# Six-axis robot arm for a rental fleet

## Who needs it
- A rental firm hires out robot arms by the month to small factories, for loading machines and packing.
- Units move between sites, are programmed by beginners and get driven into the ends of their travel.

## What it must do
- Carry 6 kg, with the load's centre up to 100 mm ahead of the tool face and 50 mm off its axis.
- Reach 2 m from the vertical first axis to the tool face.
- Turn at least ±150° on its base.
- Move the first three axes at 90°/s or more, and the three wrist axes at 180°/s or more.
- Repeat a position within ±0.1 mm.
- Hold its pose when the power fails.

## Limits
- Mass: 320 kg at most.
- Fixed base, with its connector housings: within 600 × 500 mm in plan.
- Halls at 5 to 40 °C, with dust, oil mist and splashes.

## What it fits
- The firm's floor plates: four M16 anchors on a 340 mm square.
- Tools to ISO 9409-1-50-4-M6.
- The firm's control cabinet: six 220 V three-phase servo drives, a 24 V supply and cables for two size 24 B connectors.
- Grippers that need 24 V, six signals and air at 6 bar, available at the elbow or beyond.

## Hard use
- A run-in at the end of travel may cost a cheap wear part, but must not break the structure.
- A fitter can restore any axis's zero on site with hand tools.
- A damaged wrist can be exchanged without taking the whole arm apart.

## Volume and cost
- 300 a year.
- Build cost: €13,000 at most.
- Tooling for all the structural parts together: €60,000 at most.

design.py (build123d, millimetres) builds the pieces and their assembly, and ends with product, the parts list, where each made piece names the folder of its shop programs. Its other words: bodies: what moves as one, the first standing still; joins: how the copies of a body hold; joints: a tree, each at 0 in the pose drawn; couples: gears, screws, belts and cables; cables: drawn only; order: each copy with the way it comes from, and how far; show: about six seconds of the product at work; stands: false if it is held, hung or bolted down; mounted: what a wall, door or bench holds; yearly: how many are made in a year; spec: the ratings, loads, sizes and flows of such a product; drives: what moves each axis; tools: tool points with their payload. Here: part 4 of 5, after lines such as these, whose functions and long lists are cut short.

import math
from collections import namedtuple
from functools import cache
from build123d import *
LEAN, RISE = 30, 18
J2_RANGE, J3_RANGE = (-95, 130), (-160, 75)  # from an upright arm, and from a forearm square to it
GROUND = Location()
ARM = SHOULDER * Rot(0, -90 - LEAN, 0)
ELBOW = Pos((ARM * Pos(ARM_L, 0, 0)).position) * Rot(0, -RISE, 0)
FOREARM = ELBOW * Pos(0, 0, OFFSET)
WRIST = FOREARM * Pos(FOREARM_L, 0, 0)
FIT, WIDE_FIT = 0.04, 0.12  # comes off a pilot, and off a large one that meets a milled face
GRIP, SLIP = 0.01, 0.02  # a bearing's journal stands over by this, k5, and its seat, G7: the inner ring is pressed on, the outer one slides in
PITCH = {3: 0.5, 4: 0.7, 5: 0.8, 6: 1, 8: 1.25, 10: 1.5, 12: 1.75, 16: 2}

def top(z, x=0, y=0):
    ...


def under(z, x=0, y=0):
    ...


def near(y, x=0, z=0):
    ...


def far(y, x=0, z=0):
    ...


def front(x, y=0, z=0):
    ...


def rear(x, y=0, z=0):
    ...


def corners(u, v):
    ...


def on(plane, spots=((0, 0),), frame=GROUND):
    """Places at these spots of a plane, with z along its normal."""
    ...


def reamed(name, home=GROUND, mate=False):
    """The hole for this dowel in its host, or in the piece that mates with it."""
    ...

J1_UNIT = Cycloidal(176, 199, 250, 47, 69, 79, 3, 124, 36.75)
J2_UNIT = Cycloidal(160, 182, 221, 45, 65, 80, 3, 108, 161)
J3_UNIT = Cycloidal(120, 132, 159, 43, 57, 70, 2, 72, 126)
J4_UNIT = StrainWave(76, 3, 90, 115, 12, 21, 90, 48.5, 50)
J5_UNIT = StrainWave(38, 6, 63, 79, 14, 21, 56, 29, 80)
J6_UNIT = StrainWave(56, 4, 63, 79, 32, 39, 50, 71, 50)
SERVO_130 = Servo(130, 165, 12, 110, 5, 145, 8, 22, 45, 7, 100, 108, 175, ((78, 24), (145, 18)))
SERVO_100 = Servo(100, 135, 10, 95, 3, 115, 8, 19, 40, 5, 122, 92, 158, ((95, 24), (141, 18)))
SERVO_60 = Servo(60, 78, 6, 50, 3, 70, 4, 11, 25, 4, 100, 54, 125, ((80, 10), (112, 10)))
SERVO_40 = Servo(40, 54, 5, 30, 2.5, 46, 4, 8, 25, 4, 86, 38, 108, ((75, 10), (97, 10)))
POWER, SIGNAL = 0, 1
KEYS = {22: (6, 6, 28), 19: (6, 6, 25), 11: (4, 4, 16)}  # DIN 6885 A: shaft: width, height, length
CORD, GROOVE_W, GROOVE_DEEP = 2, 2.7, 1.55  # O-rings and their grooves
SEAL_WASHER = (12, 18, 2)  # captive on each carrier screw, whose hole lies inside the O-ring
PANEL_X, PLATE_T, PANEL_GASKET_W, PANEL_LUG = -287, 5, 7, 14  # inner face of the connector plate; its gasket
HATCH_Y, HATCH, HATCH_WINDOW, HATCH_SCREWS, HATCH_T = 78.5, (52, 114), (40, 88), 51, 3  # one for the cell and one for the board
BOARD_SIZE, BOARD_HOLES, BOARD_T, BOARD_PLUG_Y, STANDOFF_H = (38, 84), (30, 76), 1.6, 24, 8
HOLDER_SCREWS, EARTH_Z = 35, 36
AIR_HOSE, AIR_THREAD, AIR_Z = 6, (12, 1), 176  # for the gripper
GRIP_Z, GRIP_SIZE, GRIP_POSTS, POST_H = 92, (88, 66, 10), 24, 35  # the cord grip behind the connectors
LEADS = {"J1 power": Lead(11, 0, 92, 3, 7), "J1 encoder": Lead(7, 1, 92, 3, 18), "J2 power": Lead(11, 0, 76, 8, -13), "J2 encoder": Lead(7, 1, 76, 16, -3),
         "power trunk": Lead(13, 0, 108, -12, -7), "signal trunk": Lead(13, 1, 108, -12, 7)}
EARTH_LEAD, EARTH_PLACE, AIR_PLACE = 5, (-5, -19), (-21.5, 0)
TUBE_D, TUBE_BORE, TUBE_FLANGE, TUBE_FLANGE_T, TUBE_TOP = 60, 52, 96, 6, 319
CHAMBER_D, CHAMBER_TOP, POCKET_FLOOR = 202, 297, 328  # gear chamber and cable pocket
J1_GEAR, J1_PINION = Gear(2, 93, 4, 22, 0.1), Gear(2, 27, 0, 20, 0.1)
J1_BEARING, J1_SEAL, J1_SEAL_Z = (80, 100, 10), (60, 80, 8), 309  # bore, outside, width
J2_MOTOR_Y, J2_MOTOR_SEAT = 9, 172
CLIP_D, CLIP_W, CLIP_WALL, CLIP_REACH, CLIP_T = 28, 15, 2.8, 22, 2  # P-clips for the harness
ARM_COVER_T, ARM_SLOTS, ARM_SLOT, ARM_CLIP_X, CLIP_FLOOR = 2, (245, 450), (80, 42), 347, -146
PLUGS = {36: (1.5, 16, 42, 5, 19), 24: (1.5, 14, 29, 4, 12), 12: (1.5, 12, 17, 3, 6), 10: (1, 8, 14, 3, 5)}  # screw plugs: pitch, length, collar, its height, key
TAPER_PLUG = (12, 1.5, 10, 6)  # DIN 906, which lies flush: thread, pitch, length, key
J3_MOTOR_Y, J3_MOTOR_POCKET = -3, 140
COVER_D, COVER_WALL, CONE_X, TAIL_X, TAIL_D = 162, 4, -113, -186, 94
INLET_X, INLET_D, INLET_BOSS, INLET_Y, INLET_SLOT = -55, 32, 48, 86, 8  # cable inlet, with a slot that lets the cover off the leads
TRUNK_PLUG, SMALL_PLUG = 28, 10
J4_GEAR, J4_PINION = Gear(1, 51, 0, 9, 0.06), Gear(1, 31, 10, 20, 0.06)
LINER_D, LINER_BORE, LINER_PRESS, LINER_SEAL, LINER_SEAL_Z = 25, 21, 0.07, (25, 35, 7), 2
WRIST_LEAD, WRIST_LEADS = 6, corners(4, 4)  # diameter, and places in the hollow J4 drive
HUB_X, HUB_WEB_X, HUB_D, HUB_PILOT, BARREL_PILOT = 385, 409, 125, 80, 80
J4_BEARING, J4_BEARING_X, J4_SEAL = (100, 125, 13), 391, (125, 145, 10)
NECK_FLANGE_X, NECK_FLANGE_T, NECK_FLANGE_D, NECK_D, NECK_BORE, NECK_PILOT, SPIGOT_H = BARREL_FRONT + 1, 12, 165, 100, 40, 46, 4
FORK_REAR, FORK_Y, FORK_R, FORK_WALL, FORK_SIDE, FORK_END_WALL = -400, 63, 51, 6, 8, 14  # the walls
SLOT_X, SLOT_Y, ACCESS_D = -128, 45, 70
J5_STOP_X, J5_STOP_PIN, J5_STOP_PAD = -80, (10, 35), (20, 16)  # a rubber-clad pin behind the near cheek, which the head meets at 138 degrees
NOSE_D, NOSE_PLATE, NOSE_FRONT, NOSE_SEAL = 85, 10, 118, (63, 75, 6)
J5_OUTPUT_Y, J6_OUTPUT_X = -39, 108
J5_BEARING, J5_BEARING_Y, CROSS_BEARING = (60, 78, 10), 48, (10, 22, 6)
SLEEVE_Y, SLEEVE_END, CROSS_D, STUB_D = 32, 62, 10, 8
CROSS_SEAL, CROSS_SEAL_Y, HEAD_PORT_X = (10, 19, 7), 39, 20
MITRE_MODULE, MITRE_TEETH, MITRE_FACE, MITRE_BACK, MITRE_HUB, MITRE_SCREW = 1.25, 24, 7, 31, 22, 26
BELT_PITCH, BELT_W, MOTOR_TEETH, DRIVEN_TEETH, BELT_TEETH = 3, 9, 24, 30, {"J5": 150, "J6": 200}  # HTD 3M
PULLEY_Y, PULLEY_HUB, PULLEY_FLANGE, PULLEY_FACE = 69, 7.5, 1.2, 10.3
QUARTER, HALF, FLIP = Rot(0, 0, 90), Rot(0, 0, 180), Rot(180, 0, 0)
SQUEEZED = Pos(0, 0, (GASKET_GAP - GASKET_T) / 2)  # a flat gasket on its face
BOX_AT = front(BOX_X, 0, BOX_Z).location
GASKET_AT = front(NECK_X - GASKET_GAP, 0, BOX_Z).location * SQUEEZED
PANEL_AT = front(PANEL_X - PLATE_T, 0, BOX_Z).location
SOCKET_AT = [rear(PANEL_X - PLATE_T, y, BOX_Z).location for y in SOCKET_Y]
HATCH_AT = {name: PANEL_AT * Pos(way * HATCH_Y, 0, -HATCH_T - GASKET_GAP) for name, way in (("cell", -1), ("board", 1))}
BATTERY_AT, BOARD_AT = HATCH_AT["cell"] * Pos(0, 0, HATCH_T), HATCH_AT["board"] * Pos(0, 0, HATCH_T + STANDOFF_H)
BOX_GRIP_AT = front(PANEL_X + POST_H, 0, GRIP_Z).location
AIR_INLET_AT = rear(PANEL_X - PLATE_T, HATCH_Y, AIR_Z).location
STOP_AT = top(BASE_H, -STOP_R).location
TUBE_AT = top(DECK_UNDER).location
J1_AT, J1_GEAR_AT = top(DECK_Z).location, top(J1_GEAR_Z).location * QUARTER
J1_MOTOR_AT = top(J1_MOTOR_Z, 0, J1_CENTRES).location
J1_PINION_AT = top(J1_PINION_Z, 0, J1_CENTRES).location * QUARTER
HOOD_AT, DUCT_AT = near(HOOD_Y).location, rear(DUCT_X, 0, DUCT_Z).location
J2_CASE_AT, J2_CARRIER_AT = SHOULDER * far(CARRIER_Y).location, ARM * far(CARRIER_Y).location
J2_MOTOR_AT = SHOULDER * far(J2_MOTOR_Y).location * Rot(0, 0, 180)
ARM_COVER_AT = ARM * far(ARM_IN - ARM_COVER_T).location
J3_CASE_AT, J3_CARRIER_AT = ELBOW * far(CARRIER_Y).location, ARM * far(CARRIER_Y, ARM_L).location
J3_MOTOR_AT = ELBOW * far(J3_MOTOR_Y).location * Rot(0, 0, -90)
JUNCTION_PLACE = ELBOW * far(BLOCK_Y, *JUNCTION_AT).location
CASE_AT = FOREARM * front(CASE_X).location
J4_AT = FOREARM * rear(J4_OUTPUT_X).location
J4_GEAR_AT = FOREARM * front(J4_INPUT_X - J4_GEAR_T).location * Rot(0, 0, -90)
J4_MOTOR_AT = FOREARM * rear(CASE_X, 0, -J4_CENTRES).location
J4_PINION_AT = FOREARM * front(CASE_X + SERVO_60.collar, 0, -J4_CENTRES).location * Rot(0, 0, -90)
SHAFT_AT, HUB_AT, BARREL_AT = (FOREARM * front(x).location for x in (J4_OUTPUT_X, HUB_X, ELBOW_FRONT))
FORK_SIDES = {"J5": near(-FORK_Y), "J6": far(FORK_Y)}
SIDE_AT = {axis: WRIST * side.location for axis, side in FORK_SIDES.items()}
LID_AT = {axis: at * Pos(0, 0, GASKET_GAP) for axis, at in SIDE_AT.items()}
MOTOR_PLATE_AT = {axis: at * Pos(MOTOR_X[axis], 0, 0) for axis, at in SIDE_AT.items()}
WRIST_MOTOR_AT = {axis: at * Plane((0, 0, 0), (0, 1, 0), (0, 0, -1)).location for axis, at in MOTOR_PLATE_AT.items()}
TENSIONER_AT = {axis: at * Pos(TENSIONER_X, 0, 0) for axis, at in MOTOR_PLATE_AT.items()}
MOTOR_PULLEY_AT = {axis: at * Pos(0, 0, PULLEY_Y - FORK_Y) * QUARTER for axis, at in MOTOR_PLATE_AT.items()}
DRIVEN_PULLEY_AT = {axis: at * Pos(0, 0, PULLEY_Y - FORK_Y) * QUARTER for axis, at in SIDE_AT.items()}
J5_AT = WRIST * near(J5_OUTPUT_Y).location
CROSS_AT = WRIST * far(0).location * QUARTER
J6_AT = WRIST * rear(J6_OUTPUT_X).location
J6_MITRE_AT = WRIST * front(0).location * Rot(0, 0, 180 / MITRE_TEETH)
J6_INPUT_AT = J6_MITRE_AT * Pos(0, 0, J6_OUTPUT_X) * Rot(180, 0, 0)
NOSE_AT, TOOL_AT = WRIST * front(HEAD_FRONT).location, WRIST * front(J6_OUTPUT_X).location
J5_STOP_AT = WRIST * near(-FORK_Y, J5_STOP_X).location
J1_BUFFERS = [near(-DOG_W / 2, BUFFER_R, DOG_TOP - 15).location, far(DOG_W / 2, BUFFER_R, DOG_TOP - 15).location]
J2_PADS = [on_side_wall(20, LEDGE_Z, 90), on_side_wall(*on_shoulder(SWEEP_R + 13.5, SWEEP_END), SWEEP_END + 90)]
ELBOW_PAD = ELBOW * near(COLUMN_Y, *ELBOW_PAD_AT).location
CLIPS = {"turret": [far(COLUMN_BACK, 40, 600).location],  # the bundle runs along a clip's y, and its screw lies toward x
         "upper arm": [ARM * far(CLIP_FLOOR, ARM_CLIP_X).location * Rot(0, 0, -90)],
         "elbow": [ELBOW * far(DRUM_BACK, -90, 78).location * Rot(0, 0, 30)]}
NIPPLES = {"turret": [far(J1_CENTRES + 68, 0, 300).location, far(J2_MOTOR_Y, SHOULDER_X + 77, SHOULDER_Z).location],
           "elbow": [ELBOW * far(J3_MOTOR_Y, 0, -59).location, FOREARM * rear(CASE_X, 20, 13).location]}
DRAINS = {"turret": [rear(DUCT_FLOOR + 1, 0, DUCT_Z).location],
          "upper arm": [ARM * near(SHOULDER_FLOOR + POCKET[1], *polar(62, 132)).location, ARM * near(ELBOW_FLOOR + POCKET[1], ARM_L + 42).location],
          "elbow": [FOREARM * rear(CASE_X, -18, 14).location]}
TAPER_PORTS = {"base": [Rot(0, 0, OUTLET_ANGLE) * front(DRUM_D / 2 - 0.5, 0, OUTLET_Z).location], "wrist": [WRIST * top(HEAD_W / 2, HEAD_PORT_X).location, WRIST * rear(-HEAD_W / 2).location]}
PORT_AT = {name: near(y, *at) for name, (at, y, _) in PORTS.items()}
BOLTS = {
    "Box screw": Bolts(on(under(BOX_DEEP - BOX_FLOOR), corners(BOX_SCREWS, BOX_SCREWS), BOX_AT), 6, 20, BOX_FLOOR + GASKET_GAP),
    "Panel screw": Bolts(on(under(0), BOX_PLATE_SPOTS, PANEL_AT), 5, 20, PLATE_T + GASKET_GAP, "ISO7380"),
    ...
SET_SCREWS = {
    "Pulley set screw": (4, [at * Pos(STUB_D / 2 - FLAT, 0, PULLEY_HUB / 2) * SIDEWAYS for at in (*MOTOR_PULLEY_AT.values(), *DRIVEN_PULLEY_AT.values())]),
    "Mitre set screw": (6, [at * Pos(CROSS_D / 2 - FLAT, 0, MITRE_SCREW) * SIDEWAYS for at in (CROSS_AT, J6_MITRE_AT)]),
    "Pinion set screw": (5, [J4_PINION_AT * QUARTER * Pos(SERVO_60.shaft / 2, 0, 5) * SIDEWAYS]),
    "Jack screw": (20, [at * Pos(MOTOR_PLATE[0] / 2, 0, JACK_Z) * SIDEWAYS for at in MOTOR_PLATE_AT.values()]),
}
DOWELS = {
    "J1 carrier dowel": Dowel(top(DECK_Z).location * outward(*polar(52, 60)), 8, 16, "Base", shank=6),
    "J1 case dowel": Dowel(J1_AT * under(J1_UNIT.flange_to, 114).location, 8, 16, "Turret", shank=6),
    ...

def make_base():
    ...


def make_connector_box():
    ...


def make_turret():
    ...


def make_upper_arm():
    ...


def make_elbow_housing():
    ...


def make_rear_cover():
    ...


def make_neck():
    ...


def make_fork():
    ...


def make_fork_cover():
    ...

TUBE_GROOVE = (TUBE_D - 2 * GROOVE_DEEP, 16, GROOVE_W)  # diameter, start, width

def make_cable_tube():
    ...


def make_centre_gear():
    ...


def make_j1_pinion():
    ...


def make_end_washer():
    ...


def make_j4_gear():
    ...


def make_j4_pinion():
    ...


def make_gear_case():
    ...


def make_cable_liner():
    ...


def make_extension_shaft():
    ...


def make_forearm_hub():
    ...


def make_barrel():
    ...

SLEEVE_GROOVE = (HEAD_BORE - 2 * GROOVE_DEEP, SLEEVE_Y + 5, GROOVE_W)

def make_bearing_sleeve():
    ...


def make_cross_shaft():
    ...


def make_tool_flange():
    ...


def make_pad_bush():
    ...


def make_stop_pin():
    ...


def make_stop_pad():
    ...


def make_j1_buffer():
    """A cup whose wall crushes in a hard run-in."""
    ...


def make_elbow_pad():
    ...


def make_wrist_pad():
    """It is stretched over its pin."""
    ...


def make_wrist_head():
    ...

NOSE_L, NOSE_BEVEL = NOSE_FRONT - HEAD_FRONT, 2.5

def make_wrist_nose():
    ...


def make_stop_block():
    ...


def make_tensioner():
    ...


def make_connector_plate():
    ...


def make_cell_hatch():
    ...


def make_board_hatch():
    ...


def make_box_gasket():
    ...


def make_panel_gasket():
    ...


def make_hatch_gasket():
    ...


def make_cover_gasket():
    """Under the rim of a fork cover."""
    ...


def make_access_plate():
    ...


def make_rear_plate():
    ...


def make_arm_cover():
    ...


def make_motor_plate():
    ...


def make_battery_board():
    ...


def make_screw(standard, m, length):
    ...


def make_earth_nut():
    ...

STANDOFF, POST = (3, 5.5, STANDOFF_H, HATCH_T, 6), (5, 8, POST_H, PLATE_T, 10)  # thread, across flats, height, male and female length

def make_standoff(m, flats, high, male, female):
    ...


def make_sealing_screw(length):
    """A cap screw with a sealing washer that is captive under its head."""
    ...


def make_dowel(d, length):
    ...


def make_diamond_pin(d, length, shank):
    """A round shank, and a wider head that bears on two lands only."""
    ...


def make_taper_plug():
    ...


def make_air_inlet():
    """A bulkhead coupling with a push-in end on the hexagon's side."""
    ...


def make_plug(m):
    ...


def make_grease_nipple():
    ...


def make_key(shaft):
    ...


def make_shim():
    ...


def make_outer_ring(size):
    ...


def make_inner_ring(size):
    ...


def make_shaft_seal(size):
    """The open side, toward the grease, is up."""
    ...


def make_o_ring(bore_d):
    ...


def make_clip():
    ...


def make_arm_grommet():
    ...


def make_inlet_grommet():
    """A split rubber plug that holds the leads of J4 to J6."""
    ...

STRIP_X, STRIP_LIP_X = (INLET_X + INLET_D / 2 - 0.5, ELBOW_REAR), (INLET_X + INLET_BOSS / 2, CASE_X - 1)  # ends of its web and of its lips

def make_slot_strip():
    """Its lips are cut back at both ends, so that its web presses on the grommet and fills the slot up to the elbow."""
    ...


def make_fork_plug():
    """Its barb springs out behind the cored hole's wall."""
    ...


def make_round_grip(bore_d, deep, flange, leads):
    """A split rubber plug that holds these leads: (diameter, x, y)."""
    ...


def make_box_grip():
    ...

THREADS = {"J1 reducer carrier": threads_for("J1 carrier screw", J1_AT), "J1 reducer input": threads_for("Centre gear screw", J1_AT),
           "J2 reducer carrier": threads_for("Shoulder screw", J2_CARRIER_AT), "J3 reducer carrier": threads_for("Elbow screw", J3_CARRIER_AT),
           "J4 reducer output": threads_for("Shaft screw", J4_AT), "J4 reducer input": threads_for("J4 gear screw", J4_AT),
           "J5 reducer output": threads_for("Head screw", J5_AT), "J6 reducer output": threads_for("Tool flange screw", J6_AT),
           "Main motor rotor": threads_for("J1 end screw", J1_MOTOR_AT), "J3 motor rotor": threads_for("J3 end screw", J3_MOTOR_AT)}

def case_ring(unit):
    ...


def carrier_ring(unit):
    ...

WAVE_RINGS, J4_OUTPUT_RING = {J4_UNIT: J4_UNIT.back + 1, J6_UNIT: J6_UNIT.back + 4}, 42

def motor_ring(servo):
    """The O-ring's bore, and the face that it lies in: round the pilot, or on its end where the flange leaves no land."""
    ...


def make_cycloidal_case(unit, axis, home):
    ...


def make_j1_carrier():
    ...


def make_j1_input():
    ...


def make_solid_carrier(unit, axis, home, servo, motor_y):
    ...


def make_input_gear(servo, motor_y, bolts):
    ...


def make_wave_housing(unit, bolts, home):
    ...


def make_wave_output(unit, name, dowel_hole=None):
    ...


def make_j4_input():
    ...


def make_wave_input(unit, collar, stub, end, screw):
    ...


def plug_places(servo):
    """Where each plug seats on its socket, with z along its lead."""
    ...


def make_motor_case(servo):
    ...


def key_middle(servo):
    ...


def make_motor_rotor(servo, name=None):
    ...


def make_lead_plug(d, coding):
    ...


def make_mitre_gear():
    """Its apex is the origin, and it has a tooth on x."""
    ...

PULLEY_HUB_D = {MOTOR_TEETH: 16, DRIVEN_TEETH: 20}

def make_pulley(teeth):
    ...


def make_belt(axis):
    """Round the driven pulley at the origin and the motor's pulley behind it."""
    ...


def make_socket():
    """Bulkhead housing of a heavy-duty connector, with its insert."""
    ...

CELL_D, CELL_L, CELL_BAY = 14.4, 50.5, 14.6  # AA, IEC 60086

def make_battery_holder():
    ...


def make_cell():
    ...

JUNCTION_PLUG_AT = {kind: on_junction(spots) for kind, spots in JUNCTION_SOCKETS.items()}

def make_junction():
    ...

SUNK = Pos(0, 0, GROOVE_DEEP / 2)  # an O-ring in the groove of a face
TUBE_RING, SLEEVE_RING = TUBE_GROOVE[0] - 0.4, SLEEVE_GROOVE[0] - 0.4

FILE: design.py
MOTORS = {"J1": (SERVO_130, J1_MOTOR_AT), "J2": (SERVO_130, J2_MOTOR_AT), "J3": (SERVO_100, J3_MOTOR_AT), "J4": (SERVO_60, J4_MOTOR_AT), **{axis: (SERVO_40, at) for axis, at in WRIST_MOTOR_AT.items()}}
ROTOR_AT = {"J1": J1_MOTOR_AT * QUARTER, "J2": J2_MOTOR_AT * HALF, "J3": J3_MOTOR_AT * QUARTER, "J4": J4_MOTOR_AT * QUARTER, **WRIST_MOTOR_AT}
KEY_AT = {axis: ROTOR_AT[axis] * Pos(0, 0, key_middle(MOTORS[axis][0])) for axis in ("J1", "J2", "J3", "J4")}
PLUG_AT = {axis: [at * place for place in plug_places(servo)] for axis, (servo, at) in MOTORS.items()}
CASE_RING_AT = {axis: at * Pos(0, 0, unit.flange_to) * FLIP * SUNK for axis, unit, at in (("J1", J1_UNIT, J1_AT), ("J2", J2_UNIT, J2_CASE_AT), ("J3", J3_UNIT, J3_CASE_AT), ("J4", J4_UNIT, J4_AT), ("J6", J6_UNIT, J6_AT))}
STANDOFF_AT = on(top(-STANDOFF_H), corners(BOARD_HOLES[0] / 2, BOARD_HOLES[1] / 2), BOARD_AT)
POST_AT = on(top(-POST_H), [(0, -GRIP_POSTS), (0, GRIP_POSTS)], BOX_GRIP_AT)
CELL_AT = BATTERY_AT * near(CELL_L / 2, 0, 2 + CELL_D / 2).location
EARTH_NUT_AT = rear(PANEL_X - PLATE_T, -HATCH_Y, EARTH_Z).location
TURRET_GRIP_AT, FORK_GRIP_AT = top(POCKET_FLOOR + 1).location, WRIST * front(FORK_REAR + FORK_END_WALL).location
SEALING_SCREWS = ("J1 carrier screw", "Shoulder screw", "Elbow screw")
TUBE_WAYS = [*[(lead.d, lead.x, lead.y) for lead in LEADS.values()], (AIR_HOSE, *AIR_PLACE), (EARTH_LEAD, *EARTH_PLACE)]
LINER_SEAL_AT, STRIP_AT = SHAFT_AT * under(LINER_SEAL_Z + LINER_SEAL[2]).location, FOREARM * far(COVER_D / 2, sum(STRIP_X) / 2).location
J1_BEARING_AT, J1_SEAL_AT = top(CHAMBER_TOP).location, under(J1_SEAL_Z + J1_SEAL[2]).location
J4_BEARING_AT, J4_SEAL_AT = FOREARM * front(J4_BEARING_X).location, FOREARM * rear(HUB_WEB_X + J4_SEAL[2]).location
INLET_AT, FORK_PLUG_AT = FOREARM * far(INLET_Y, INLET_X).location, WRIST * front(SLOT_X).location
J5_BEARING_AT = CROSS_AT * Pos(0, 0, J5_BEARING_Y)
CROSS_BEARING_AT = [CROSS_AT * Pos(0, 0, y) for y in (SLEEVE_Y, SLEEVE_END - CROSS_BEARING[2])]
BELT_AT = {axis: at * Pos(0, 0, PULLEY_Y - FORK_Y + PULLEY_HUB + PULLEY_FLANGE + (PULLEY_FACE - BELT_W) / 2) for axis, at in SIDE_AT.items()}
BARE_DRAINS = [DRAINS[link][0] for link in ("turret", "upper arm", "elbow")]
J5_COLLAR = PULLEY_Y + J5_OUTPUT_Y
J5_PIN_AT, J5_PAD_AT = J5_STOP_AT * Pos(0, 0, -J5_STOP_PIN[1] - 1), J5_STOP_AT * Pos(0, 0, SLOT_Y - FORK_Y) * FLIP


def screws(name):
    if name in SET_SCREWS:
        length, tips = SET_SCREWS[name]
        return [at * Pos(0, 0, length) * make_screw("ISO4026", 4, length) for at in tips]
    b = BOLTS[name]
    return [at * (make_sealing_screw(b.length) if name in SEALING_SCREWS else make_screw(b.standard, b.m, b.length)) for at in b.seats]


def dowel(name):
    at, d, length, _, shank = DOWELS[name]
    return at * Pos(0, 0, -length / 2) * (make_diamond_pin(d, length, shank) if shank else make_dowel(d, length))


def motor_seal(axis):
    servo, at = MOTORS[axis]
    d, z = motor_ring(servo)
    return at * Pos(0, 0, z) * SUNK * make_o_ring(d)


def placed(piece, places):
    return [at * piece for at in places]


def plugs_of(coding, *axes):
    """The plugs on these motors' power or encoder sockets."""
    return [PLUG_AT[axis][coding] * make_lead_plug(MOTORS[axis][0].plugs[coding][1], coding) for axis in axes]


def junction_plugs(d, coding):
    return placed(make_lead_plug(d, coding), JUNCTION_PLUG_AT[d, coding])


if __name__ == "__main__":
    assembly = Compound(children=[
        GROUND * make_base(),  # Base-1
        GASKET_AT * make_box_gasket(),  # Box gasket-1
        BOX_AT * make_connector_box(),  # Connector box-1
        *screws("Box screw"),  # Box screw
        PANEL_AT * Pos(0, 0, PLATE_T) * SQUEEZED * make_panel_gasket(),  # Panel gasket-1
        PANEL_AT * make_connector_plate(),  # Connector plate-1
        *screws("Panel screw"),  # Panel screw
        SOCKET_AT[0] * make_socket(),  # Power socket-1
        SOCKET_AT[1] * make_socket(),  # Signal socket-1
        *screws("Socket screw"),  # Socket screw
        AIR_INLET_AT * make_air_inlet(),  # Air inlet-1
        *placed(make_standoff(*POST), POST_AT),  # Cord grip post
        BOX_GRIP_AT * make_box_grip(),  # Base cord grip-1
        *screws("Cord grip screw"),  # Cord grip screw
        HATCH_AT["cell"] * make_cell_hatch(),  # Cell hatch-1
        HATCH_AT["board"] * make_board_hatch(),  # Board hatch-1
        *placed(make_hatch_gasket(), [at * Pos(0, 0, HATCH_T) * SQUEEZED for at in HATCH_AT.values()]),  # Hatch gasket
        *screws("Hatch screw"),  # Hatch screw
        *placed(make_standoff(*STANDOFF), STANDOFF_AT),  # Standoff
        BOARD_AT * make_battery_board(),  # Battery board-1
        *screws("Board screw"),  # Board screw
        BATTERY_AT * make_battery_holder(),  # Battery holder-1
        *screws("Battery screw"),  # Battery screw
        CELL_AT * make_cell(),  # Cell-1
        *screws("Earth stud"),  # Earth stud
        EARTH_NUT_AT * make_earth_nut(),  # Earth nut-1
        STOP_AT * make_stop_block(),  # Stop block-1
        *screws("Stop block screw"),  # Stop block screw
        TUBE_AT * make_cable_tube(),  # Cable tube-1
        TUBE_AT * Pos(0, 0, TUBE_GROOVE[1] + GROOVE_W / 2) * make_o_ring(TUBE_RING),  # Tube O-ring-1
        *screws("Tube screw"),  # Tube screw

        J1_AT * make_j1_carrier(),  # J1 reducer carrier-1
        J1_AT * make_cycloidal_case(J1_UNIT, "J1", J1_AT),  # J1 reducer case-1
        J1_AT * make_j1_input(),  # J1 reducer input-1
        J1_AT * SUNK * make_o_ring(carrier_ring(J1_UNIT)),  # J1 carrier O-ring-1
        CASE_RING_AT["J1"] * make_o_ring(case_ring(J1_UNIT)),  # J1 case O-ring-1
        *screws("J1 carrier screw"),  # J1 carrier screw
        *screws("J1 case screw"),  # J1 case screw
        dowel("J1 case dowel"),  # J1 case dowel-1
        dowel("J1 carrier dowel"),  # J1 carrier dowel-1
        J1_GEAR_AT * make_centre_gear(),  # Centre gear-1
        *screws("Centre gear screw"),  # Centre gear screw
        J1_BEARING_AT * make_inner_ring(J1_BEARING),  # J1 bearing inner ring-1
        J1_BEARING_AT * make_outer_ring(J1_BEARING),  # J1 bearing outer ring-1
        J1_SEAL_AT * make_shaft_seal(J1_SEAL),  # J1 shaft seal-1
        GROUND * make_turret(),  # Turret-1
        J1_MOTOR_AT * make_motor_case(SERVO_130),  # J1 motor-1
        ROTOR_AT["J1"] * make_motor_rotor(SERVO_130, "Main motor rotor"),  # J1 motor rotor-1
        *[motor_seal(axis) for axis in ("J1", "J2")],  # Main motor O-ring
        *placed(make_key(SERVO_130.shaft), [KEY_AT["J1"], KEY_AT["J2"]]),  # Main motor key
        J1_PINION_AT * make_j1_pinion(),  # J1 pinion-1
        J1_PINION_AT * Pos(0, 0, -3) * make_end_washer(),  # End washer-1
        *screws("J1 end screw"),  # J1 end screw
        *screws("J1 motor screw"),  # J1 motor screw
        *placed(make_j1_buffer(), J1_BUFFERS),  # J1 buffer
        *screws("Buffer screw"),  # Buffer screw
        *placed(make_stop_pad(), J2_PADS),  # Stop pad
        *placed(make_pad_bush(), J2_PADS),  # Pad bush
        *screws("Pad screw"),  # Pad screw
        TURRET_GRIP_AT * make_round_grip(TUBE_D + 4, 8.5, TUBE_D + 12, TUBE_WAYS),  # Turret cord grip-1
        HOOD_AT * make_access_plate(),  # Access plate-1
        *screws("Access plate screw"),  # Access plate screw
        DUCT_AT * make_rear_plate(),  # Rear plate-1
        *screws("Rear plate screw"),  # Rear plate screw

        J2_CASE_AT * make_cycloidal_case(J2_UNIT, "J2", J2_CASE_AT),  # J2 reducer case-1
        J2_CARRIER_AT * make_solid_carrier(J2_UNIT, "J2", J2_CARRIER_AT, SERVO_130, J2_MOTOR_Y),  # J2 reducer carrier-1
        J2_CASE_AT * make_input_gear(SERVO_130, J2_MOTOR_Y, BOLTS["J2 end screw"]),  # J2 reducer input-1
        CASE_RING_AT["J2"] * make_o_ring(case_ring(J2_UNIT)),  # J2 case O-ring-1
        J2_CARRIER_AT * SUNK * make_o_ring(carrier_ring(J2_UNIT)),  # J2 carrier O-ring-1
        *screws("J2 case screw"),  # J2 case screw
        dowel("J2 case dowel"),  # J2 case dowel-1
        dowel("J2 carrier dowel"),  # J2 carrier dowel-1
        J2_MOTOR_AT * make_motor_case(SERVO_130),  # J2 motor-1
        ROTOR_AT["J2"] * make_motor_rotor(SERVO_130, "Main motor rotor"),  # J2 motor rotor-1
        *screws("J2 motor screw"),  # J2 motor screw
        *screws("J2 end screw"),  # J2 end screw
        ARM * make_upper_arm(),  # Upper arm-1
        *screws("Shoulder screw"),  # Shoulder screw
        ARM_COVER_AT * make_arm_cover(),  # Arm cover-1
        *placed(make_arm_grommet(), [ARM_COVER_AT * Pos(x, 0, 0) for x in ARM_SLOTS]),  # Arm grommet
        *screws("Arm cover screw"),  # Arm cover screw
        *screws("Elbow screw"),  # Elbow screw

        J3_CASE_AT * make_cycloidal_case(J3_UNIT, "J3", J3_CASE_AT),  # J3 reducer case-1
        J3_CARRIER_AT * make_solid_carrier(J3_UNIT, "J3", J3_CARRIER_AT, SERVO_100, J3_MOTOR_Y),  # J3 reducer carrier-1
        J3_CASE_AT * make_input_gear(SERVO_100, J3_MOTOR_Y, BOLTS["J3 end screw"]),  # J3 reducer input-1
        CASE_RING_AT["J3"] * make_o_ring(case_ring(J3_UNIT)),  # J3 case O-ring-1
        J3_CARRIER_AT * SUNK * make_o_ring(carrier_ring(J3_UNIT)),  # J3 carrier O-ring-1
        *screws("J3 case screw"),  # J3 case screw
        dowel("J3 case dowel"),  # J3 case dowel-1
        dowel("J3 carrier dowel"),  # J3 carrier dowel-1
        J3_MOTOR_AT * make_motor_case(SERVO_100),  # J3 motor-1
        ROTOR_AT["J3"] * make_motor_rotor(SERVO_100, "J3 motor rotor"),  # J3 motor rotor-1
        motor_seal("J3"),  # J3 motor O-ring-1
        KEY_AT["J3"] * make_key(SERVO_100.shaft),  # J3 motor key-1
        *screws("J3 motor screw"),  # J3 motor screw
        *screws("J3 end screw"),  # J3 end screw
        ELBOW * make_elbow_housing(),  # Elbow housing-1
        ELBOW_PAD * make_elbow_pad(),  # Elbow pad-1
        ELBOW_PAD * make_stop_pin(),  # Stop pin-1
        *screws("Elbow pad screw"),  # Elbow pad screw
        ELBOW * PORT_AT["large"].location * make_plug(36),  # Large port plug-1
        *placed(make_plug(24), [ELBOW * PORT_AT[name].location for name in ("upper", "gusset")]),  # Port plug
        ELBOW * PORT_AT["small"].location * make_plug(12),  # Small port plug-1
        JUNCTION_PLACE * make_junction(),  # Harness junction-1
        *screws("Junction screw"),  # Junction screw
        *screws("Saddle screw"),  # Saddle screw

        BARREL_AT * make_barrel(),  # Barrel-1
        *screws("Barrel screw"),  # Barrel screw
        dowel("Barrel dowel"),  # Barrel dowel-1
        CASE_AT * make_gear_case(),  # Gear case-1
        CASE_AT * make_cable_liner(),  # Cable liner-1
        *screws("Gear case screw"),  # Gear case screw
        J4_AT * make_wave_housing(J4_UNIT, BOLTS["J4 unit screw"], J4_AT),  # J4 reducer housing-1
        J4_AT * make_wave_output(J4_UNIT, "J4 reducer output"),  # J4 reducer output-1
        J4_AT * make_j4_input(),  # J4 reducer input-1
        CASE_RING_AT["J4"] * make_o_ring(WAVE_RINGS[J4_UNIT]),  # J4 case O-ring-1
        J4_AT * SUNK * make_o_ring(J4_OUTPUT_RING),  # J4 output O-ring-1
        *screws("J4 unit screw"),  # J4 unit screw
        J4_GEAR_AT * make_j4_gear(),  # J4 gear-1
        *screws("J4 gear screw"),  # J4 gear screw
        J4_MOTOR_AT * make_motor_case(SERVO_60),  # J4 motor-1
        ROTOR_AT["J4"] * make_motor_rotor(SERVO_60),  # J4 motor rotor-1
        motor_seal("J4"),  # J4 motor O-ring-1
        KEY_AT["J4"] * make_key(SERVO_60.shaft),  # J4 motor key-1
        J4_PINION_AT * make_j4_pinion(),  # J4 pinion-1
        *screws("Pinion set screw"),  # Pinion set screw
        *screws("J4 motor screw"),  # J4 motor screw
        FOREARM * make_rear_cover(),  # Rear cover-1
        INLET_AT * make_inlet_grommet(),  # Inlet grommet-1
        STRIP_AT * make_slot_strip(),  # Slot strip-1
        *screws("Rear cover screw"),  # Rear cover screw
        SHAFT_AT * make_extension_shaft(),  # Extension shaft-1
        LINER_SEAL_AT * make_shaft_seal(LINER_SEAL),  # Liner shaft seal-1
        *screws("Shaft screw"),  # Shaft screw
        J4_BEARING_AT * make_inner_ring(J4_BEARING),  # J4 bearing inner ring-1
        J4_BEARING_AT * make_outer_ring(J4_BEARING),  # J4 bearing outer ring-1
        J4_SEAL_AT * make_shaft_seal(J4_SEAL),  # J4 shaft seal-1
        HUB_AT * make_forearm_hub(),  # Forearm hub-1
        *screws("Hub screw"),  # Hub screw
        dowel("Hub dowel"),  # Hub dowel-1
        FOREARM * make_neck(),  # Neck-1
        *screws("Neck screw"),  # Neck screw
        dowel("Neck dowel"),  # Neck dowel-1
        WRIST * make_fork(),  # Fork-1
        *screws("Fork screw"),  # Fork screw
        dowel("Fork dowel"),  # Fork dowel-1
        FORK_PLUG_AT * make_fork_plug(),  # Fork plug-1
        FORK_GRIP_AT * make_round_grip(NECK_BORE, 9, NECK_BORE + 4, [(WRIST_LEAD, *at) for at in WRIST_LEADS]),  # Fork cord grip-1
        J5_PIN_AT * make_dowel(*J5_STOP_PIN),  # Wrist stop pin-1
        J5_PAD_AT * make_wrist_pad(),  # Wrist pad-1
        *placed(make_cover_gasket(), [at * SQUEEZED for at in SIDE_AT.values()]),  # Cover gasket
        *placed(make_fork_cover(), LID_AT.values()),  # Fork cover
        *screws("Fork cover screw"),  # Fork cover screw

        *placed(make_motor_plate(), MOTOR_PLATE_AT.values()),  # Motor plate
        *screws("Motor plate screw"),  # Motor plate screw
        *placed(make_motor_case(SERVO_40), WRIST_MOTOR_AT.values()),  # Wrist motor
        *placed(make_motor_rotor(SERVO_40), WRIST_MOTOR_AT.values()),  # Wrist motor rotor
        *screws("Wrist motor screw"),  # Wrist motor screw
        *placed(make_tensioner(), TENSIONER_AT.values()),  # Tensioner
        *screws("Tensioner screw"),  # Tensioner screw
        *screws("Jack screw"),  # Jack screw
        *placed(make_pulley(MOTOR_TEETH), MOTOR_PULLEY_AT.values()),  # Motor pulley
        *placed(make_pulley(DRIVEN_TEETH), DRIVEN_PULLEY_AT.values()),  # Driven pulley
        *screws("Pulley set screw"),  # Pulley set screw
        BELT_AT["J5"] * make_belt("J5"),  # J5 belt-1
        BELT_AT["J6"] * make_belt("J6"),  # J6 belt-1
        J5_AT * make_wave_housing(J5_UNIT, BOLTS["J5 unit screw"], J5_AT),  # J5 reducer housing-1
        J5_AT * make_wave_output(J5_UNIT, "J5 reducer output", reamed("Head dowel", J5_AT, True)),  # J5 reducer output-1
        J5_AT * QUARTER * make_wave_input(J5_UNIT, J5_COLLAR, STUB_D - 0.01, J5_COLLAR + 20, J5_COLLAR + PULLEY_HUB / 2),  # J5 reducer input-1
        *screws("J5 unit screw"),  # J5 unit screw
        WRIST * make_wrist_head(),  # Wrist head-1
        *screws("Head screw"),  # Head screw
        dowel("Head dowel"),  # Head dowel-1
        CROSS_AT * make_bearing_sleeve(),  # Bearing sleeve-1
        CROSS_AT * Pos(0, 0, SLEEVE_GROOVE[1] + GROOVE_W / 2) * make_o_ring(SLEEVE_RING),  # Sleeve O-ring-1
        CROSS_AT * under(CROSS_SEAL_Y + CROSS_SEAL[2]).location * make_shaft_seal(CROSS_SEAL),  # Cross shaft seal-1
        *screws("Sleeve screw"),  # Sleeve screw
        J5_BEARING_AT * make_inner_ring(J5_BEARING),  # J5 bearing inner ring-1
        J5_BEARING_AT * make_outer_ring(J5_BEARING),  # J5 bearing outer ring-1
        CROSS_AT * make_cross_shaft(),  # Cross shaft-1
        *placed(make_inner_ring(CROSS_BEARING), CROSS_BEARING_AT),  # Cross bearing inner ring
        *placed(make_outer_ring(CROSS_BEARING), CROSS_BEARING_AT),  # Cross bearing outer ring
        *placed(make_shim(), [at * Pos(0, 0, MITRE_BACK) for at in (CROSS_AT, J6_MITRE_AT)]),  # Shim
        *placed(make_mitre_gear(), [CROSS_AT, J6_MITRE_AT]),  # Mitre gear
        *screws("Mitre set screw"),  # Mitre set screw
        J6_AT * make_wave_housing(J6_UNIT, BOLTS["J6 unit screw"], J6_AT),  # J6 reducer housing-1
        J6_AT * make_wave_output(J6_UNIT, "J6 reducer output", reamed("Tool flange dowel", J6_AT, True)),  # J6 reducer output-1
        J6_INPUT_AT * make_wave_input(J6_UNIT, J6_OUTPUT_X - MITRE_BACK - 1, CROSS_D + GRIP, J6_OUTPUT_X - 13, J6_OUTPUT_X - MITRE_SCREW),  # J6 reducer input-1
        CASE_RING_AT["J6"] * make_o_ring(WAVE_RINGS[J6_UNIT]),  # J6 case O-ring-1
        *screws("J6 unit screw"),  # J6 unit screw
        NOSE_AT * make_wrist_nose(),  # Wrist nose-1
        *screws("Nose screw"),  # Nose screw
        NOSE_AT * under(NOSE_L).location * make_shaft_seal(NOSE_SEAL),  # J6 shaft seal-1
        TOOL_AT * make_tool_flange(),  # Tool flange-1
        *screws("Tool flange screw"),  # Tool flange screw
        dowel("Tool flange dowel"),  # Tool flange dowel-1

        *plugs_of(POWER, "J1", "J2", "J3"),  # Power plug
        *plugs_of(SIGNAL, "J1", "J2", "J3"),  # Encoder plug
        *plugs_of(POWER, "J4", "J5", "J6"),  # Small plug
        *plugs_of(SIGNAL, "J4", "J5", "J6"),  # Small encoder plug
        *junction_plugs(TRUNK_PLUG, POWER),  # Trunk plug
        *junction_plugs(TRUNK_PLUG, SIGNAL),  # Signal trunk plug
        *junction_plugs(SMALL_PLUG, POWER),  # Junction plug
        *junction_plugs(SMALL_PLUG, SIGNAL),  # Junction encoder plug
        *placed(make_clip(), sum(CLIPS.values(), [])),  # Harness clip
        *screws("Clip screw"),  # Clip screw
        *screws("Earth screw"),  # Earth screw
        *placed(make_grease_nipple(), sum(NIPPLES.values(), [])),  # Grease nipple
        *placed(make_plug(10), BARE_DRAINS),  # Drain plug
        *placed(make_taper_plug(), sum(TAPER_PORTS.values(), [])),  # Taper plug
        DRAINS["upper arm"][1] * make_plug(10),  # Painted drain plug-1
    ])


# ---------------------------------------------------------------- the parts list
ORANGE, BLACK, BLACKENED = "#e0702a paint", "#1c1c1c paint", "blackened steel"
IRON, DUCTILE, CAST_ALLOY, BAR_ALLOY = "cast iron", "ductile iron", "aluminium A356", "aluminium 6061-T6"
C45, GEAR_STEEL, SHAFT_STEEL, SHEET_STEEL, SHEET_ALLOY = "steel C45", "case-hardening steel 16MnCr5", "alloy steel 42CrMo4", "steel DC01", "aluminium 5052-H32"
MADE = {
    "Base": (IRON, BLACK), "Connector box": (CAST_ALLOY, BLACK), "Box gasket": ("rubber NBR", "black rubber"), "Connector plate": (SHEET_STEEL, BLACK), "Cell hatch": (SHEET_STEEL, BLACK), "Board hatch": (SHEET_STEEL, BLACK),
    "Battery board": ("FR4", "green plastic"), "Stop block": (C45, "zinc steel"), "Cable tube": (C45, "steel"),
    "Turret": (DUCTILE, ORANGE), "Centre gear": (GEAR_STEEL, "steel"), "J1 pinion": (GEAR_STEEL, "steel"), "End washer": (C45, BLACKENED), "J1 buffer": (BAR_ALLOY, "aluminium"), "Stop pad": ("rubber NBR", "#b9b2a4 rubber"),
    "Pad bush": (C45, "zinc steel"), "Stop pin": (C45, "zinc steel"), "Access plate": (SHEET_ALLOY, ORANGE), "Rear plate": (SHEET_ALLOY, ORANGE), "Upper arm": (DUCTILE, ORANGE), "Arm cover": (SHEET_STEEL, ORANGE),
    "Elbow housing": (CAST_ALLOY, ORANGE), "Elbow pad": ("rubber NBR", "#b9b2a4 rubber"), "Barrel": (CAST_ALLOY, ORANGE), "Rear cover": (CAST_ALLOY, ORANGE), "Gear case": (BAR_ALLOY, "aluminium"), "Cable liner": (BAR_ALLOY, "aluminium"),
    "J4 gear": (GEAR_STEEL, "steel"), "J4 pinion": (GEAR_STEEL, "steel"), "Extension shaft": (SHAFT_STEEL, BLACKENED), "Forearm hub": (SHAFT_STEEL, "steel"), "Neck": (CAST_ALLOY, ORANGE), "Fork": (CAST_ALLOY, ORANGE), "Fork cover": (CAST_ALLOY, ORANGE),
    "Motor plate": (SHEET_STEEL, BLACKENED), "Tensioner": (C45, BLACKENED), "Wrist head": (BAR_ALLOY, ORANGE), "Bearing sleeve": (C45, "steel"), "Cross shaft": (SHAFT_STEEL, "steel"), "Wrist nose": (BAR_ALLOY, BLACK), "Tool flange": (SHAFT_STEEL, BLACKENED),
    **{name: ("rubber NBR", "black rubber") for name in ("Panel gasket", "Hatch gasket", "Cover gasket", "Wrist pad")},
}


def thread(male, d, start, end, pitch=None):
    return {"male": male, "d": d, "pitch": pitch or PITCH[d], "from": list(start), "to": list(end)}


def bought(name, grams, material="steel", finish=None, threads=None):
    return {"bought": name, "grams": grams, "material": material, "finish": finish or material, **({"threads": threads} if threads else {})}


def reducer(axis, name, **grams):
    return {f"{axis} reducer {part}": bought(name, g, threads=THREADS.get(f"{axis} reducer {part}")) for part, g in grams.items()}


def motor(piece, rating, grams, rotor_grams, threads=None):
    name = f"AC servo motor {rating}, with 24 V brake, absolute encoder and shaft seal"
    return {piece: bought(name, grams, "steel", BLACK), f"{piece} rotor": bought(name, rotor_grams, threads=threads)}


def bearing(piece, name, grams):
    return {f"{piece} bearing {side} ring": bought(name, round(share * grams, 1)) for side, share in (("inner", 0.35), ("outer", 0.65))}

def screw_plug(m, grams, finish=BLACKENED):
    pitch, length, *_ = PLUGS[m]
    return bought(f"screw plug M{m}x{pitch}, with a captive NBR seal in its collar", grams, "steel", finish, [thread(True, m, (0, 0, 0), (0, 0, -length), pitch)])


def sealing_screw(b):
    return bought(f"cap screw M{b.m} x {b.length}, class 12.9, with a captive steel and NBR sealing washer", 22 + round(0.8 * b.length), "steel", BLACKENED, [thread(True, b.m, (0, 0, -SEAL_WASHER[2]), (0, 0, -b.length))])


def diamond_pin(pin):
    return bought(f"diamond locating pin, hardened, press-fit shank {pin.shank} n6, head {pin.d - FIT:g}, {pin.length} long", round(0.0024 * (pin.d ** 2 + pin.shank ** 2) * pin.length, 1))


def standoff(m, flats, high, male, female, grams, material):
    return bought(f"hexagon standoff M{m} x {high}, {flats} across flats, male end {male}", grams, material, threads=[thread(True, m, (0, 0, 0), (0, 0, -male)), thread(False, m, (0, 0, high), (0, 0, high - female))])


def pulley(teeth, grams):
    return bought(f"timing pulley HTD 3M, {teeth} teeth, bore {STUB_D}", grams, "aluminium", threads=[thread(False, 4, (STUB_D / 2, 0, PULLEY_HUB / 2), (PULLEY_HUB_D[teeth] / 2, 0, PULLEY_HUB / 2))])


O_RINGS = {"Tube": TUBE_RING, "Sleeve": SLEEVE_RING, "J4 case": WAVE_RINGS[J4_UNIT], "J6 case": WAVE_RINGS[J6_UNIT], "J4 output": J4_OUTPUT_RING,
           **{f"{name} motor": motor_ring(servo)[0] for name, servo in (("Main", SERVO_130), ("J3", SERVO_100), ("J4", SERVO_60))},
           **{f"{axis} {part}": size(unit) for axis, unit in (("J1", J1_UNIT), ("J2", J2_UNIT), ("J3", J3_UNIT)) for part, size in (("case", case_ring), ("carrier", carrier_ring))}}
MAIN_MOTOR = "2.3 kW 7.3 N m 3000 rpm 220 V"
PIECES = {
    **{name: {"folder": name.lower().replace(" ", "_"), "material": material, "finish": finish} for name, (material, finish) in MADE.items()},
    **{name: sealing_screw(b) if name in SEALING_SCREWS else {"bought": f"{b.standard} M{b.m}x{b.length}", "finish": BLACKENED} for name, b in BOLTS.items()},
    **{name: diamond_pin(pin) if pin.shank else {"bought": f"ISO2338 {pin.d}x{pin.length}"} for name, pin in DOWELS.items()}, "Wrist stop pin": {"bought": "ISO2338 {}x{}".format(*J5_STOP_PIN)},
    **{name: {"bought": f"ISO4026 M4x{length}", "finish": BLACKENED} for name, (length, _) in SET_SCREWS.items()},
    **{f"{name} O-ring": {"bought": f"ORING {d:g}x{CORD}"} for name, d in O_RINGS.items()},
    **reducer("J1", f"hollow two-stage cycloidal reducer, size 100 C, {J1_UNIT.ratio} to 1, 980 N m", case=7500, carrier=11000, input=1000),
    **reducer("J2", f"two-stage cycloidal reducer, size 125 N, {J2_UNIT.ratio} to 1, 1225 N m", case=5500, carrier=7900, input=500),
    **reducer("J3", f"two-stage cycloidal reducer, size 42 N, {J3_UNIT.ratio} to 1, 412 N m", case=2600, carrier=3500, input=250),
    **reducer("J4", f"hollow strain wave reducer, size 25, {J4_UNIT.ratio} to 1, 39 N m", housing=1100, output=550, input=400),
    **reducer("J5", f"flat strain wave reducer, size 17, {J5_UNIT.ratio} to 1, 22 N m", housing=380, output=90, input=90),
    **reducer("J6", f"strain wave reducer with input shaft, size 17, {J6_UNIT.ratio} to 1, 16 N m", housing=480, output=250, input=200),
    **motor("J1 motor", MAIN_MOTOR, 7300, 1900, THREADS["Main motor rotor"]), **motor("J2 motor", MAIN_MOTOR, 7300, 1900, THREADS["Main motor rotor"]),
    **motor("J3 motor", "1 kW 3.2 N m 3000 rpm 220 V", 3900, 1000, THREADS["J3 motor rotor"]),
    **motor("J4 motor", "200 W 0.64 N m 3000 rpm (5000 at most) 220 V", 1100, 300), **motor("Wrist motor", "100 W 0.32 N m 3000 rpm (5000 at most) 220 V", 530, 140),
    **bearing("J1", "thin-section ball bearing 6816, 80 x 100 x 10", 150), **bearing("J4", "sealed thin-section ball bearing 6820-2RS, 100 x 125 x 13", 310), **bearing("J5", "sealed thin-section ball bearing 6812-2RS, 60 x 78 x 10", 110),
    **bearing("Cross", "sealed ball bearing 6900-2RS, 10 x 22 x 6", 9),
    **{f"{axis} shaft seal": bought("radial shaft seal NBR {} x {} x {}".format(*size), grams, "rubber NBR", "black rubber") for axis, size, grams in (("J1", J1_SEAL, 25), ("J4", J4_SEAL, 55), ("Liner", LINER_SEAL, 5), ("Cross", CROSS_SEAL, 2), ("J6", NOSE_SEAL, 12))},
    **{name: bought("parallel key DIN 6885 A {} x {} x {}".format(*KEYS[shaft]), grams) for name, shaft, grams in (("Main motor key", SERVO_130.shaft, 7), ("J3 motor key", SERVO_100.shaft, 7), ("J4 motor key", SERVO_60.shaft, 2))},
    **{f"{axis} belt": bought(f"timing belt HTD {teeth * BELT_PITCH}-3M-{BELT_W}", teeth // 14, "rubber CR", "black rubber") for axis, teeth in BELT_TEETH.items()},
    "Motor pulley": pulley(MOTOR_TEETH, 16), "Driven pulley": pulley(DRIVEN_TEETH, 26),
    "Mitre gear": bought(f"hardened mitre gear, module {MITRE_MODULE}, {MITRE_TEETH} teeth, bore {CROSS_D}", 50, threads=[thread(False, 4, (CROSS_D / 2, 0, MITRE_SCREW), (MITRE_HUB / 2, 0, MITRE_SCREW))]),
    "Shim": bought("shim ring 10 x 13 x 1", 0.4),
    "Large port plug": screw_plug(36, 150), "Port plug": screw_plug(24, 60), "Small port plug": screw_plug(12, 14), "Drain plug": screw_plug(10, 7), "Painted drain plug": screw_plug(10, 7, ORANGE),
    "Taper plug": bought("screw plug DIN 906 M{}x{}, coated with thread sealant".format(*TAPER_PLUG), 6, "steel", BLACKENED, [thread(True, TAPER_PLUG[0], (0, 0, 0), (0, 0, -TAPER_PLUG[2]), TAPER_PLUG[1])]),
    "Air inlet": bought(f"bulkhead push-in coupling M{AIR_THREAD[0]}x{AIR_THREAD[1]} for {AIR_HOSE} mm hose, 10 bar", 18, "brass", "nickel", [thread(True, AIR_THREAD[0], (0, 0, 0), (0, 0, -18), AIR_THREAD[1])]),
    "Grease nipple": bought("grease nipple DIN 71412 A M6", 3, "steel", "zinc steel", [thread(True, 6, (0, 0, 0), (0, 0, -5.5))]),
    "Power socket": bought("heavy-duty connector, size 24 B, bulkhead housing with modules of 6 contacts 40 A and 32 contacts 16 A, 400 V, and earth", 330, "aluminium", "dark grey paint"),
    "Signal socket": bought("heavy-duty connector, size 24 B, bulkhead housing with 64 contacts 250 V 10 A", 280, "aluminium", "dark grey paint"),
    "Power plug": bought("keyed motor plug, 4 + 2 contacts, 30 A", 45, "PA6", "black plastic"), "Encoder plug": bought("keyed encoder plug, 8 contacts", 20, "PA6", "black plastic"),
    "Small plug": bought("keyed motor plug, 6 contacts, 5 A", 3, "PA6", "black plastic"), "Small encoder plug": bought("keyed encoder plug, 6 contacts, signal coding", 3, "PA6", "black plastic"),
    "Trunk plug": bought("keyed circular plug, 32 contacts, 250 V 16 A", 60, "PA6", "black plastic"), "Signal trunk plug": bought("keyed circular plug, 32 contacts, signal coding", 60, "PA6", "black plastic"),
    "Junction plug": bought("keyed circular plug, 6 contacts, 5 A", 3, "PA6", "black plastic"), "Junction encoder plug": bought("keyed circular plug, 6 contacts, signal coding", 3, "PA6", "black plastic"),
    "Harness junction": bought("potted distributor of the cable harness, with eight keyed sockets, and for the gripper an 8-pole M12 socket and a push-in air coupling", 300, "PA6", "black plastic"),
    "Harness clip": bought(f"P-clip DIN 3016, {CLIP_D} x {CLIP_W}, with rubber liner", 20, "steel", "zinc steel"),
    "Arm grommet": bought("oblong cable grommet {} x {}".format(*ARM_SLOT), 8, "rubber EPDM", "black rubber"),
    "Inlet grommet": bought(f"split multi-cable grommet {INLET_D}, for six cables", 16, "rubber EPDM", "black rubber"), "Fork plug": bought(f"blanking plug {ACCESS_D}", 16, "rubber EPDM", "black rubber"),
    "Slot strip": bought(f"H-profile strip {INLET_SLOT} x {COVER_WALL}, cut to length, its lips cut back at the ends", 4, "rubber EPDM", "black rubber"),
    "Base cord grip": bought("split cord grip with rubber inserts, for six cables", 70, "PA6", "black plastic"),
    "Turret cord grip": bought(f"split multi-cable grommet {TUBE_D + 4}, for eight leads", 50, "rubber EPDM", "black rubber"), "Fork cord grip": bought(f"split multi-cable grommet {NECK_BORE}, for four cables", 20, "rubber EPDM", "black rubber"),
    "Standoff": standoff(*STANDOFF, 1.5, "brass"), "Cord grip post": standoff(*POST, 14, "steel"),
    "Battery holder": bought("holder for one AA cell, with leads", 8, "PP", "black plastic"), "Cell": bought("primary lithium cell ER14505, size AA, 3.6 V 2.4 Ah", 18), "Earth nut": {"bought": "ISO4032 M6"},
}


def copies(*names):
    """A name stands for all its screws, or for its one copy; (name, numbers...) for those copies."""
    out = []
    for name, *numbers in ((n,) if isinstance(n, str) else n for n in names):
        count = len(BOLTS[name].seats) if name in BOLTS else len(SET_SCREWS[name][1]) if name in SET_SCREWS else 1
        out += [f"{name}-{k}" for k in numbers or range(1, count + 1)]
    return out


def drive_parts(axis):
    return f"{axis} reducer case", f"{axis} case O-ring", f"{axis} case screw", f"{axis} case dowel", f"{axis} motor", f"{axis} motor screw"


SMALL_PLUGS = ("Small plug", "Small encoder plug")
TRUNK_PLUGS, JUNCTION_PLUGS = ("Trunk plug", "Signal trunk plug"), [(name, k) for name in ("Junction plug", "Junction encoder plug") for k in (1, 2, 3)]
BODIES = {
    "base": copies("Base"),
    "turret": copies("Turret", *drive_parts("J1"), *drive_parts("J2"), ("Main motor O-ring", 1, 2), "J1 bearing outer ring", "J1 shaft seal", ("J1 buffer", 1, 2), "Buffer screw", ("Stop pad", 1, 2), ("Pad bush", 1, 2), "Pad screw",
                     "Turret cord grip", "Access plate", "Access plate screw", "Rear plate", "Rear plate screw",
                     ("Power plug", 1, 2), ("Encoder plug", 1, 2), ("Harness clip", 1), ("Clip screw", 1), ("Earth screw", 3, 4), ("Grease nipple", 1, 2), ("Drain plug", 1)),
    "upper arm": copies("Upper arm", "J2 reducer carrier", "J2 carrier O-ring", "Shoulder screw", "J3 reducer carrier", "J3 carrier O-ring", "Elbow screw", "Arm cover", ("Arm grommet", 1, 2), "Arm cover screw",
                        "J2 carrier dowel", "J3 carrier dowel", ("Harness clip", 2), ("Clip screw", 2), ("Earth screw", 5), ("Drain plug", 2), "Painted drain plug"),
    "elbow": copies("Elbow housing", *drive_parts("J3"), "J3 motor O-ring", "Elbow pad", "Stop pin", "Elbow pad screw", "Large port plug", ("Port plug", 1, 2), "Small port plug", "Saddle screw", "Barrel", "Barrel screw", "Barrel dowel",
                    "Harness junction", "Junction screw", *TRUNK_PLUGS, *JUNCTION_PLUGS,
                    "Gear case", "Cable liner", "Gear case screw", "J4 reducer housing", "J4 case O-ring", "J4 unit screw", "J4 motor", "J4 motor O-ring", "J4 motor screw", "Rear cover", "Inlet grommet", "Slot strip", "Rear cover screw",
                    "J4 bearing outer ring", "J4 shaft seal", ("Power plug", 3), ("Encoder plug", 3), ("Small plug", 1), ("Small encoder plug", 1), ("Harness clip", 3), ("Clip screw", 3), ("Grease nipple", 3, 4), ("Drain plug", 3)),
    "forearm": copies("Fork", "J4 reducer output", "J4 output O-ring", "Extension shaft", "Liner shaft seal", "Shaft screw", "J4 bearing inner ring", "Forearm hub", "Hub screw", "Hub dowel", "Neck", "Neck screw", "Neck dowel",
                      "Fork screw", "Fork dowel", "Fork plug", "Fork cord grip", "Wrist stop pin", "Wrist pad", ("Cover gasket", 1, 2),
                      ("Fork cover", 1, 2), "Fork cover screw", ("Motor plate", 1, 2), "Motor plate screw", ("Wrist motor", 1, 2), "Wrist motor screw", ("Tensioner", 1, 2), "Tensioner screw", "Jack screw", "J5 belt", "J6 belt", ("Small plug", 2, 3),
                      ("Small encoder plug", 2, 3), "J5 reducer housing", "J5 unit screw", "J5 bearing outer ring"),
    "wrist": copies("Wrist head", "J5 reducer output", "Head screw", "Head dowel", ("Taper plug", 2, 3), "Bearing sleeve", "Sleeve O-ring", "Cross shaft seal", "Sleeve screw", "J5 bearing inner ring", ("Cross bearing outer ring", 1, 2),
                    "J6 reducer housing", "J6 case O-ring", "J6 unit screw", "Wrist nose", "Nose screw", "J6 shaft seal"),
    "flange": copies("Tool flange", "J6 reducer output", "Tool flange screw", "Tool flange dowel"),
    "J1 input": copies("Centre gear", "J1 reducer input", "Centre gear screw", "J1 bearing inner ring"),
    "J1 rotor": copies("J1 motor rotor", ("Main motor key", 1), "J1 pinion", "End washer", "J1 end screw"),
    "J2 rotor": copies("J2 motor rotor", ("Main motor key", 2), "J2 reducer input", "J2 end screw"),
    "J3 rotor": copies("J3 motor rotor", "J3 motor key", "J3 reducer input", "J3 end screw"),
    "J4 input": copies("J4 reducer input", "J4 gear", "J4 gear screw"),
    "J4 rotor": copies("J4 motor rotor", "J4 motor key", "J4 pinion", "Pinion set screw"),
    "J5 input": copies("J5 reducer input", ("Driven pulley", 1), ("Pulley set screw", 3)),
    "J5 rotor": copies(("Wrist motor rotor", 1), ("Motor pulley", 1), ("Pulley set screw", 1)),
    "J6 input": copies("J6 reducer input", ("Shim", 2), ("Mitre gear", 2), ("Mitre set screw", 2)),
    "J6 cross shaft": copies("Cross shaft", ("Cross bearing inner ring", 1, 2), ("Shim", 1), ("Mitre gear", 1), ("Mitre set screw", 1), ("Driven pulley", 2), ("Pulley set screw", 4)),
    "J6 rotor": copies(("Wrist motor rotor", 2), ("Motor pulley", 2), ("Pulley set screw", 2)),
}
PRESSED = [("J1 bearing inner ring", "Centre gear"), ("J1 shaft seal", "Turret"), ("Cable liner", "Gear case"), ("J4 bearing inner ring", "Forearm hub"), ("J4 shaft seal", "Barrel"), ("J5 bearing inner ring", "Bearing sleeve"),
           ("Cross shaft seal", "Bearing sleeve"), ("J6 shaft seal", "Wrist nose"), ("Liner shaft seal", "Extension shaft"), ("Turret cord grip", "Turret"), ("Fork cord grip", "Fork"), ("Wrist stop pin", "Fork"), ("Wrist pad", "Wrist stop pin"),
           *[(("Cross bearing inner ring", k), "Cross shaft") for k in (1, 2)], *[(name, pin.host) for name, pin in DOWELS.items()],
           # The plugs are pushed on and then held by a coupling ring
           *[(plug, "Harness junction") for plug in (*TRUNK_PLUGS, *JUNCTION_PLUGS)],
           *[((f"{kind} plug", k), f"J{k} motor") for kind in ("Power", "Encoder") for k in (1, 2, 3)],
           *[((name, k), seat) for k, seat in enumerate(["J4 motor", ("Wrist motor", 1), ("Wrist motor", 2)], 1) for name in SMALL_PLUGS]]
SNAPPED = [("Cell", "Battery holder"), ("Inlet grommet", "Rear cover"), ("Slot strip", "Rear cover"), ("Fork plug", "Fork"), (("Arm grommet", 1), "Arm cover"), (("Arm grommet", 2), "Arm cover")]


# ---------------------------------------------------------------- motion
def spot(at):
    return [round(v, 3) for v in at.position]


def heading(at, way=(0, 0, 1)):
    return [round(v, 6) for v in (at * Pos(*way)).position - at.position]


def hinge(name, parent, child, at, span=None):
    return {"name": name, "type": "hinge", "on": parent, "moves": child, "at": spot(at), "axis": heading(at), **({"range": span} if span else {})}


def shaft(name, parent, at):
    return hinge(name, parent, name, at)


def geared(follows, drive, ratio, *pair, **words):
    return {"follows": follows, "drive": drive, "between": copies(*pair), **({"ratio": ratio} if ratio else {}), **words}


JOINTS = [
    hinge("J1", "base", "turret", J1_AT, [-160, 160]),
    hinge("J2", "turret", "upper arm", J2_CASE_AT, [end + LEAN for end in J2_RANGE]),
    hinge("J3", "upper arm", "elbow", J3_CASE_AT, [end - LEAN + RISE for end in J3_RANGE]),
    hinge("J4", "elbow", "forearm", SHAFT_AT, [-180, 180]),
    hinge("J5", "forearm", "wrist", CROSS_AT, [-135, 135]),
    hinge("J6", "wrist", "flange", TOOL_AT, [-360, 360]),
    shaft("J1 input", "turret", J1_GEAR_AT), shaft("J1 rotor", "turret", J1_MOTOR_AT), shaft("J2 rotor", "turret", J2_MOTOR_AT), shaft("J3 rotor", "elbow", J3_MOTOR_AT),
    shaft("J4 input", "elbow", J4_GEAR_AT), shaft("J4 rotor", "elbow", J4_PINION_AT), shaft("J5 input", "forearm", J5_AT * FLIP), shaft("J5 rotor", "forearm", WRIST_MOTOR_AT["J5"]),
    shaft("J6 input", "wrist", J6_INPUT_AT * FLIP), shaft("J6 cross shaft", "wrist", CROSS_BEARING_AT[0]), shaft("J6 rotor", "forearm", WRIST_MOTOR_AT["J6"] * FLIP),
]
COUPLES = [
    geared("J1 input", "J1", -J1_UNIT.ratio, "J1 reducer input", "J1 reducer carrier", unit=True),
    geared("J1 rotor", "J1 input", -J1_GEAR.teeth / J1_PINION.teeth, "J1 pinion", "Centre gear"),
    geared("J2 rotor", "J2", J2_UNIT.ratio, "J2 reducer input", "J2 reducer carrier", unit=True),
    geared("J3 rotor", "J3", -J3_UNIT.ratio, "J3 reducer input", "J3 reducer carrier", unit=True),
    geared("J4 input", "J4", -J4_UNIT.ratio, "J4 reducer input", "J4 reducer output", unit=True),
    geared("J4 rotor", "J4 input", -J4_GEAR.teeth / J4_PINION.teeth, "J4 pinion", "J4 gear"),
    geared("J5 input", "J5", -J5_UNIT.ratio, "J5 reducer input", "J5 reducer output", unit=True),
    geared("J5 rotor", "J5 input", None, ("Motor pulley", 1), ("Driven pulley", 1), belt="J5 belt-1"),
    geared("J6 input", "J6", -J6_UNIT.ratio, "J6 reducer input", "J6 reducer output", unit=True),
    geared("J6 cross shaft", "J6 input", -1, ("Mitre gear", 1), ("Mitre gear", 2)),
    geared("J6 rotor", "J6 cross shaft", None, ("Motor pulley", 2), ("Driven pulley", 2), belt="J6 belt-1"),
]
# At the joint: rated and peak N m, degrees a second
RATINGS = {"J1": (740, 2200, 142), "J2": (940, 2800, 111), "J3": (320, 960, 142), "J4": (39, 98, 300), "J5": (22, 43, 200), "J6": (14, 34, 390)}
DRIVEN_BY = {**{axis: copies(f"{axis} motor", f"{axis} motor rotor") for axis in ("J1", "J2", "J3", "J4")}, **{axis: copies(("Wrist motor", k), ("Wrist motor rotor", k)) for k, axis in enumerate(FORK_SIDES, 1)}}
DRIVES = [{"joint": axis, "by": DRIVEN_BY[axis], "rated": rated, "peak": peak, "speed": speed, "brake": True, **({"with": "J5"} if axis == "J6" else {})} for axis, (rated, peak, speed) in RATINGS.items()]


# ---------------------------------------------------------------- order of assembly
UP, DOWN, OUT = (0, 0, 1), (0, 0, -1), (1, 0, 0)


def first(*names):
    return {"put": copies(*names)}


def put(at, way, travel, *names):
    """These come from this way of that place; @ marks a group."""
    return {"put": [names[0]] if names[0][0] == "@" else copies(*names), "from": heading(at, way), "travel": travel}


def group(name, *steps):
    return {"group": name, "steps": [s for step in steps for s in (step if isinstance(step, list) else [step])]}


def drive_in(name, *numbers, past=15):
    """Screws go in along their own axes; those that are parallel in one step."""
    length, seats = SET_SCREWS[name] if name in SET_SCREWS else (BOLTS[name].length, BOLTS[name].seats)
    ways = {}
    for k in numbers or range(1, len(seats) + 1):
        ways.setdefault(tuple(round(v, 4) + 0 for v in heading(seats[k - 1])), []).append(k)
    return [put(seats[ks[0] - 1], UP, length + past, (name, *ks)) for ks in ways.values()]


def press_in(*names):
    return [put(DOWELS[name].at, UP, DOWELS[name].length, name) for name in names]
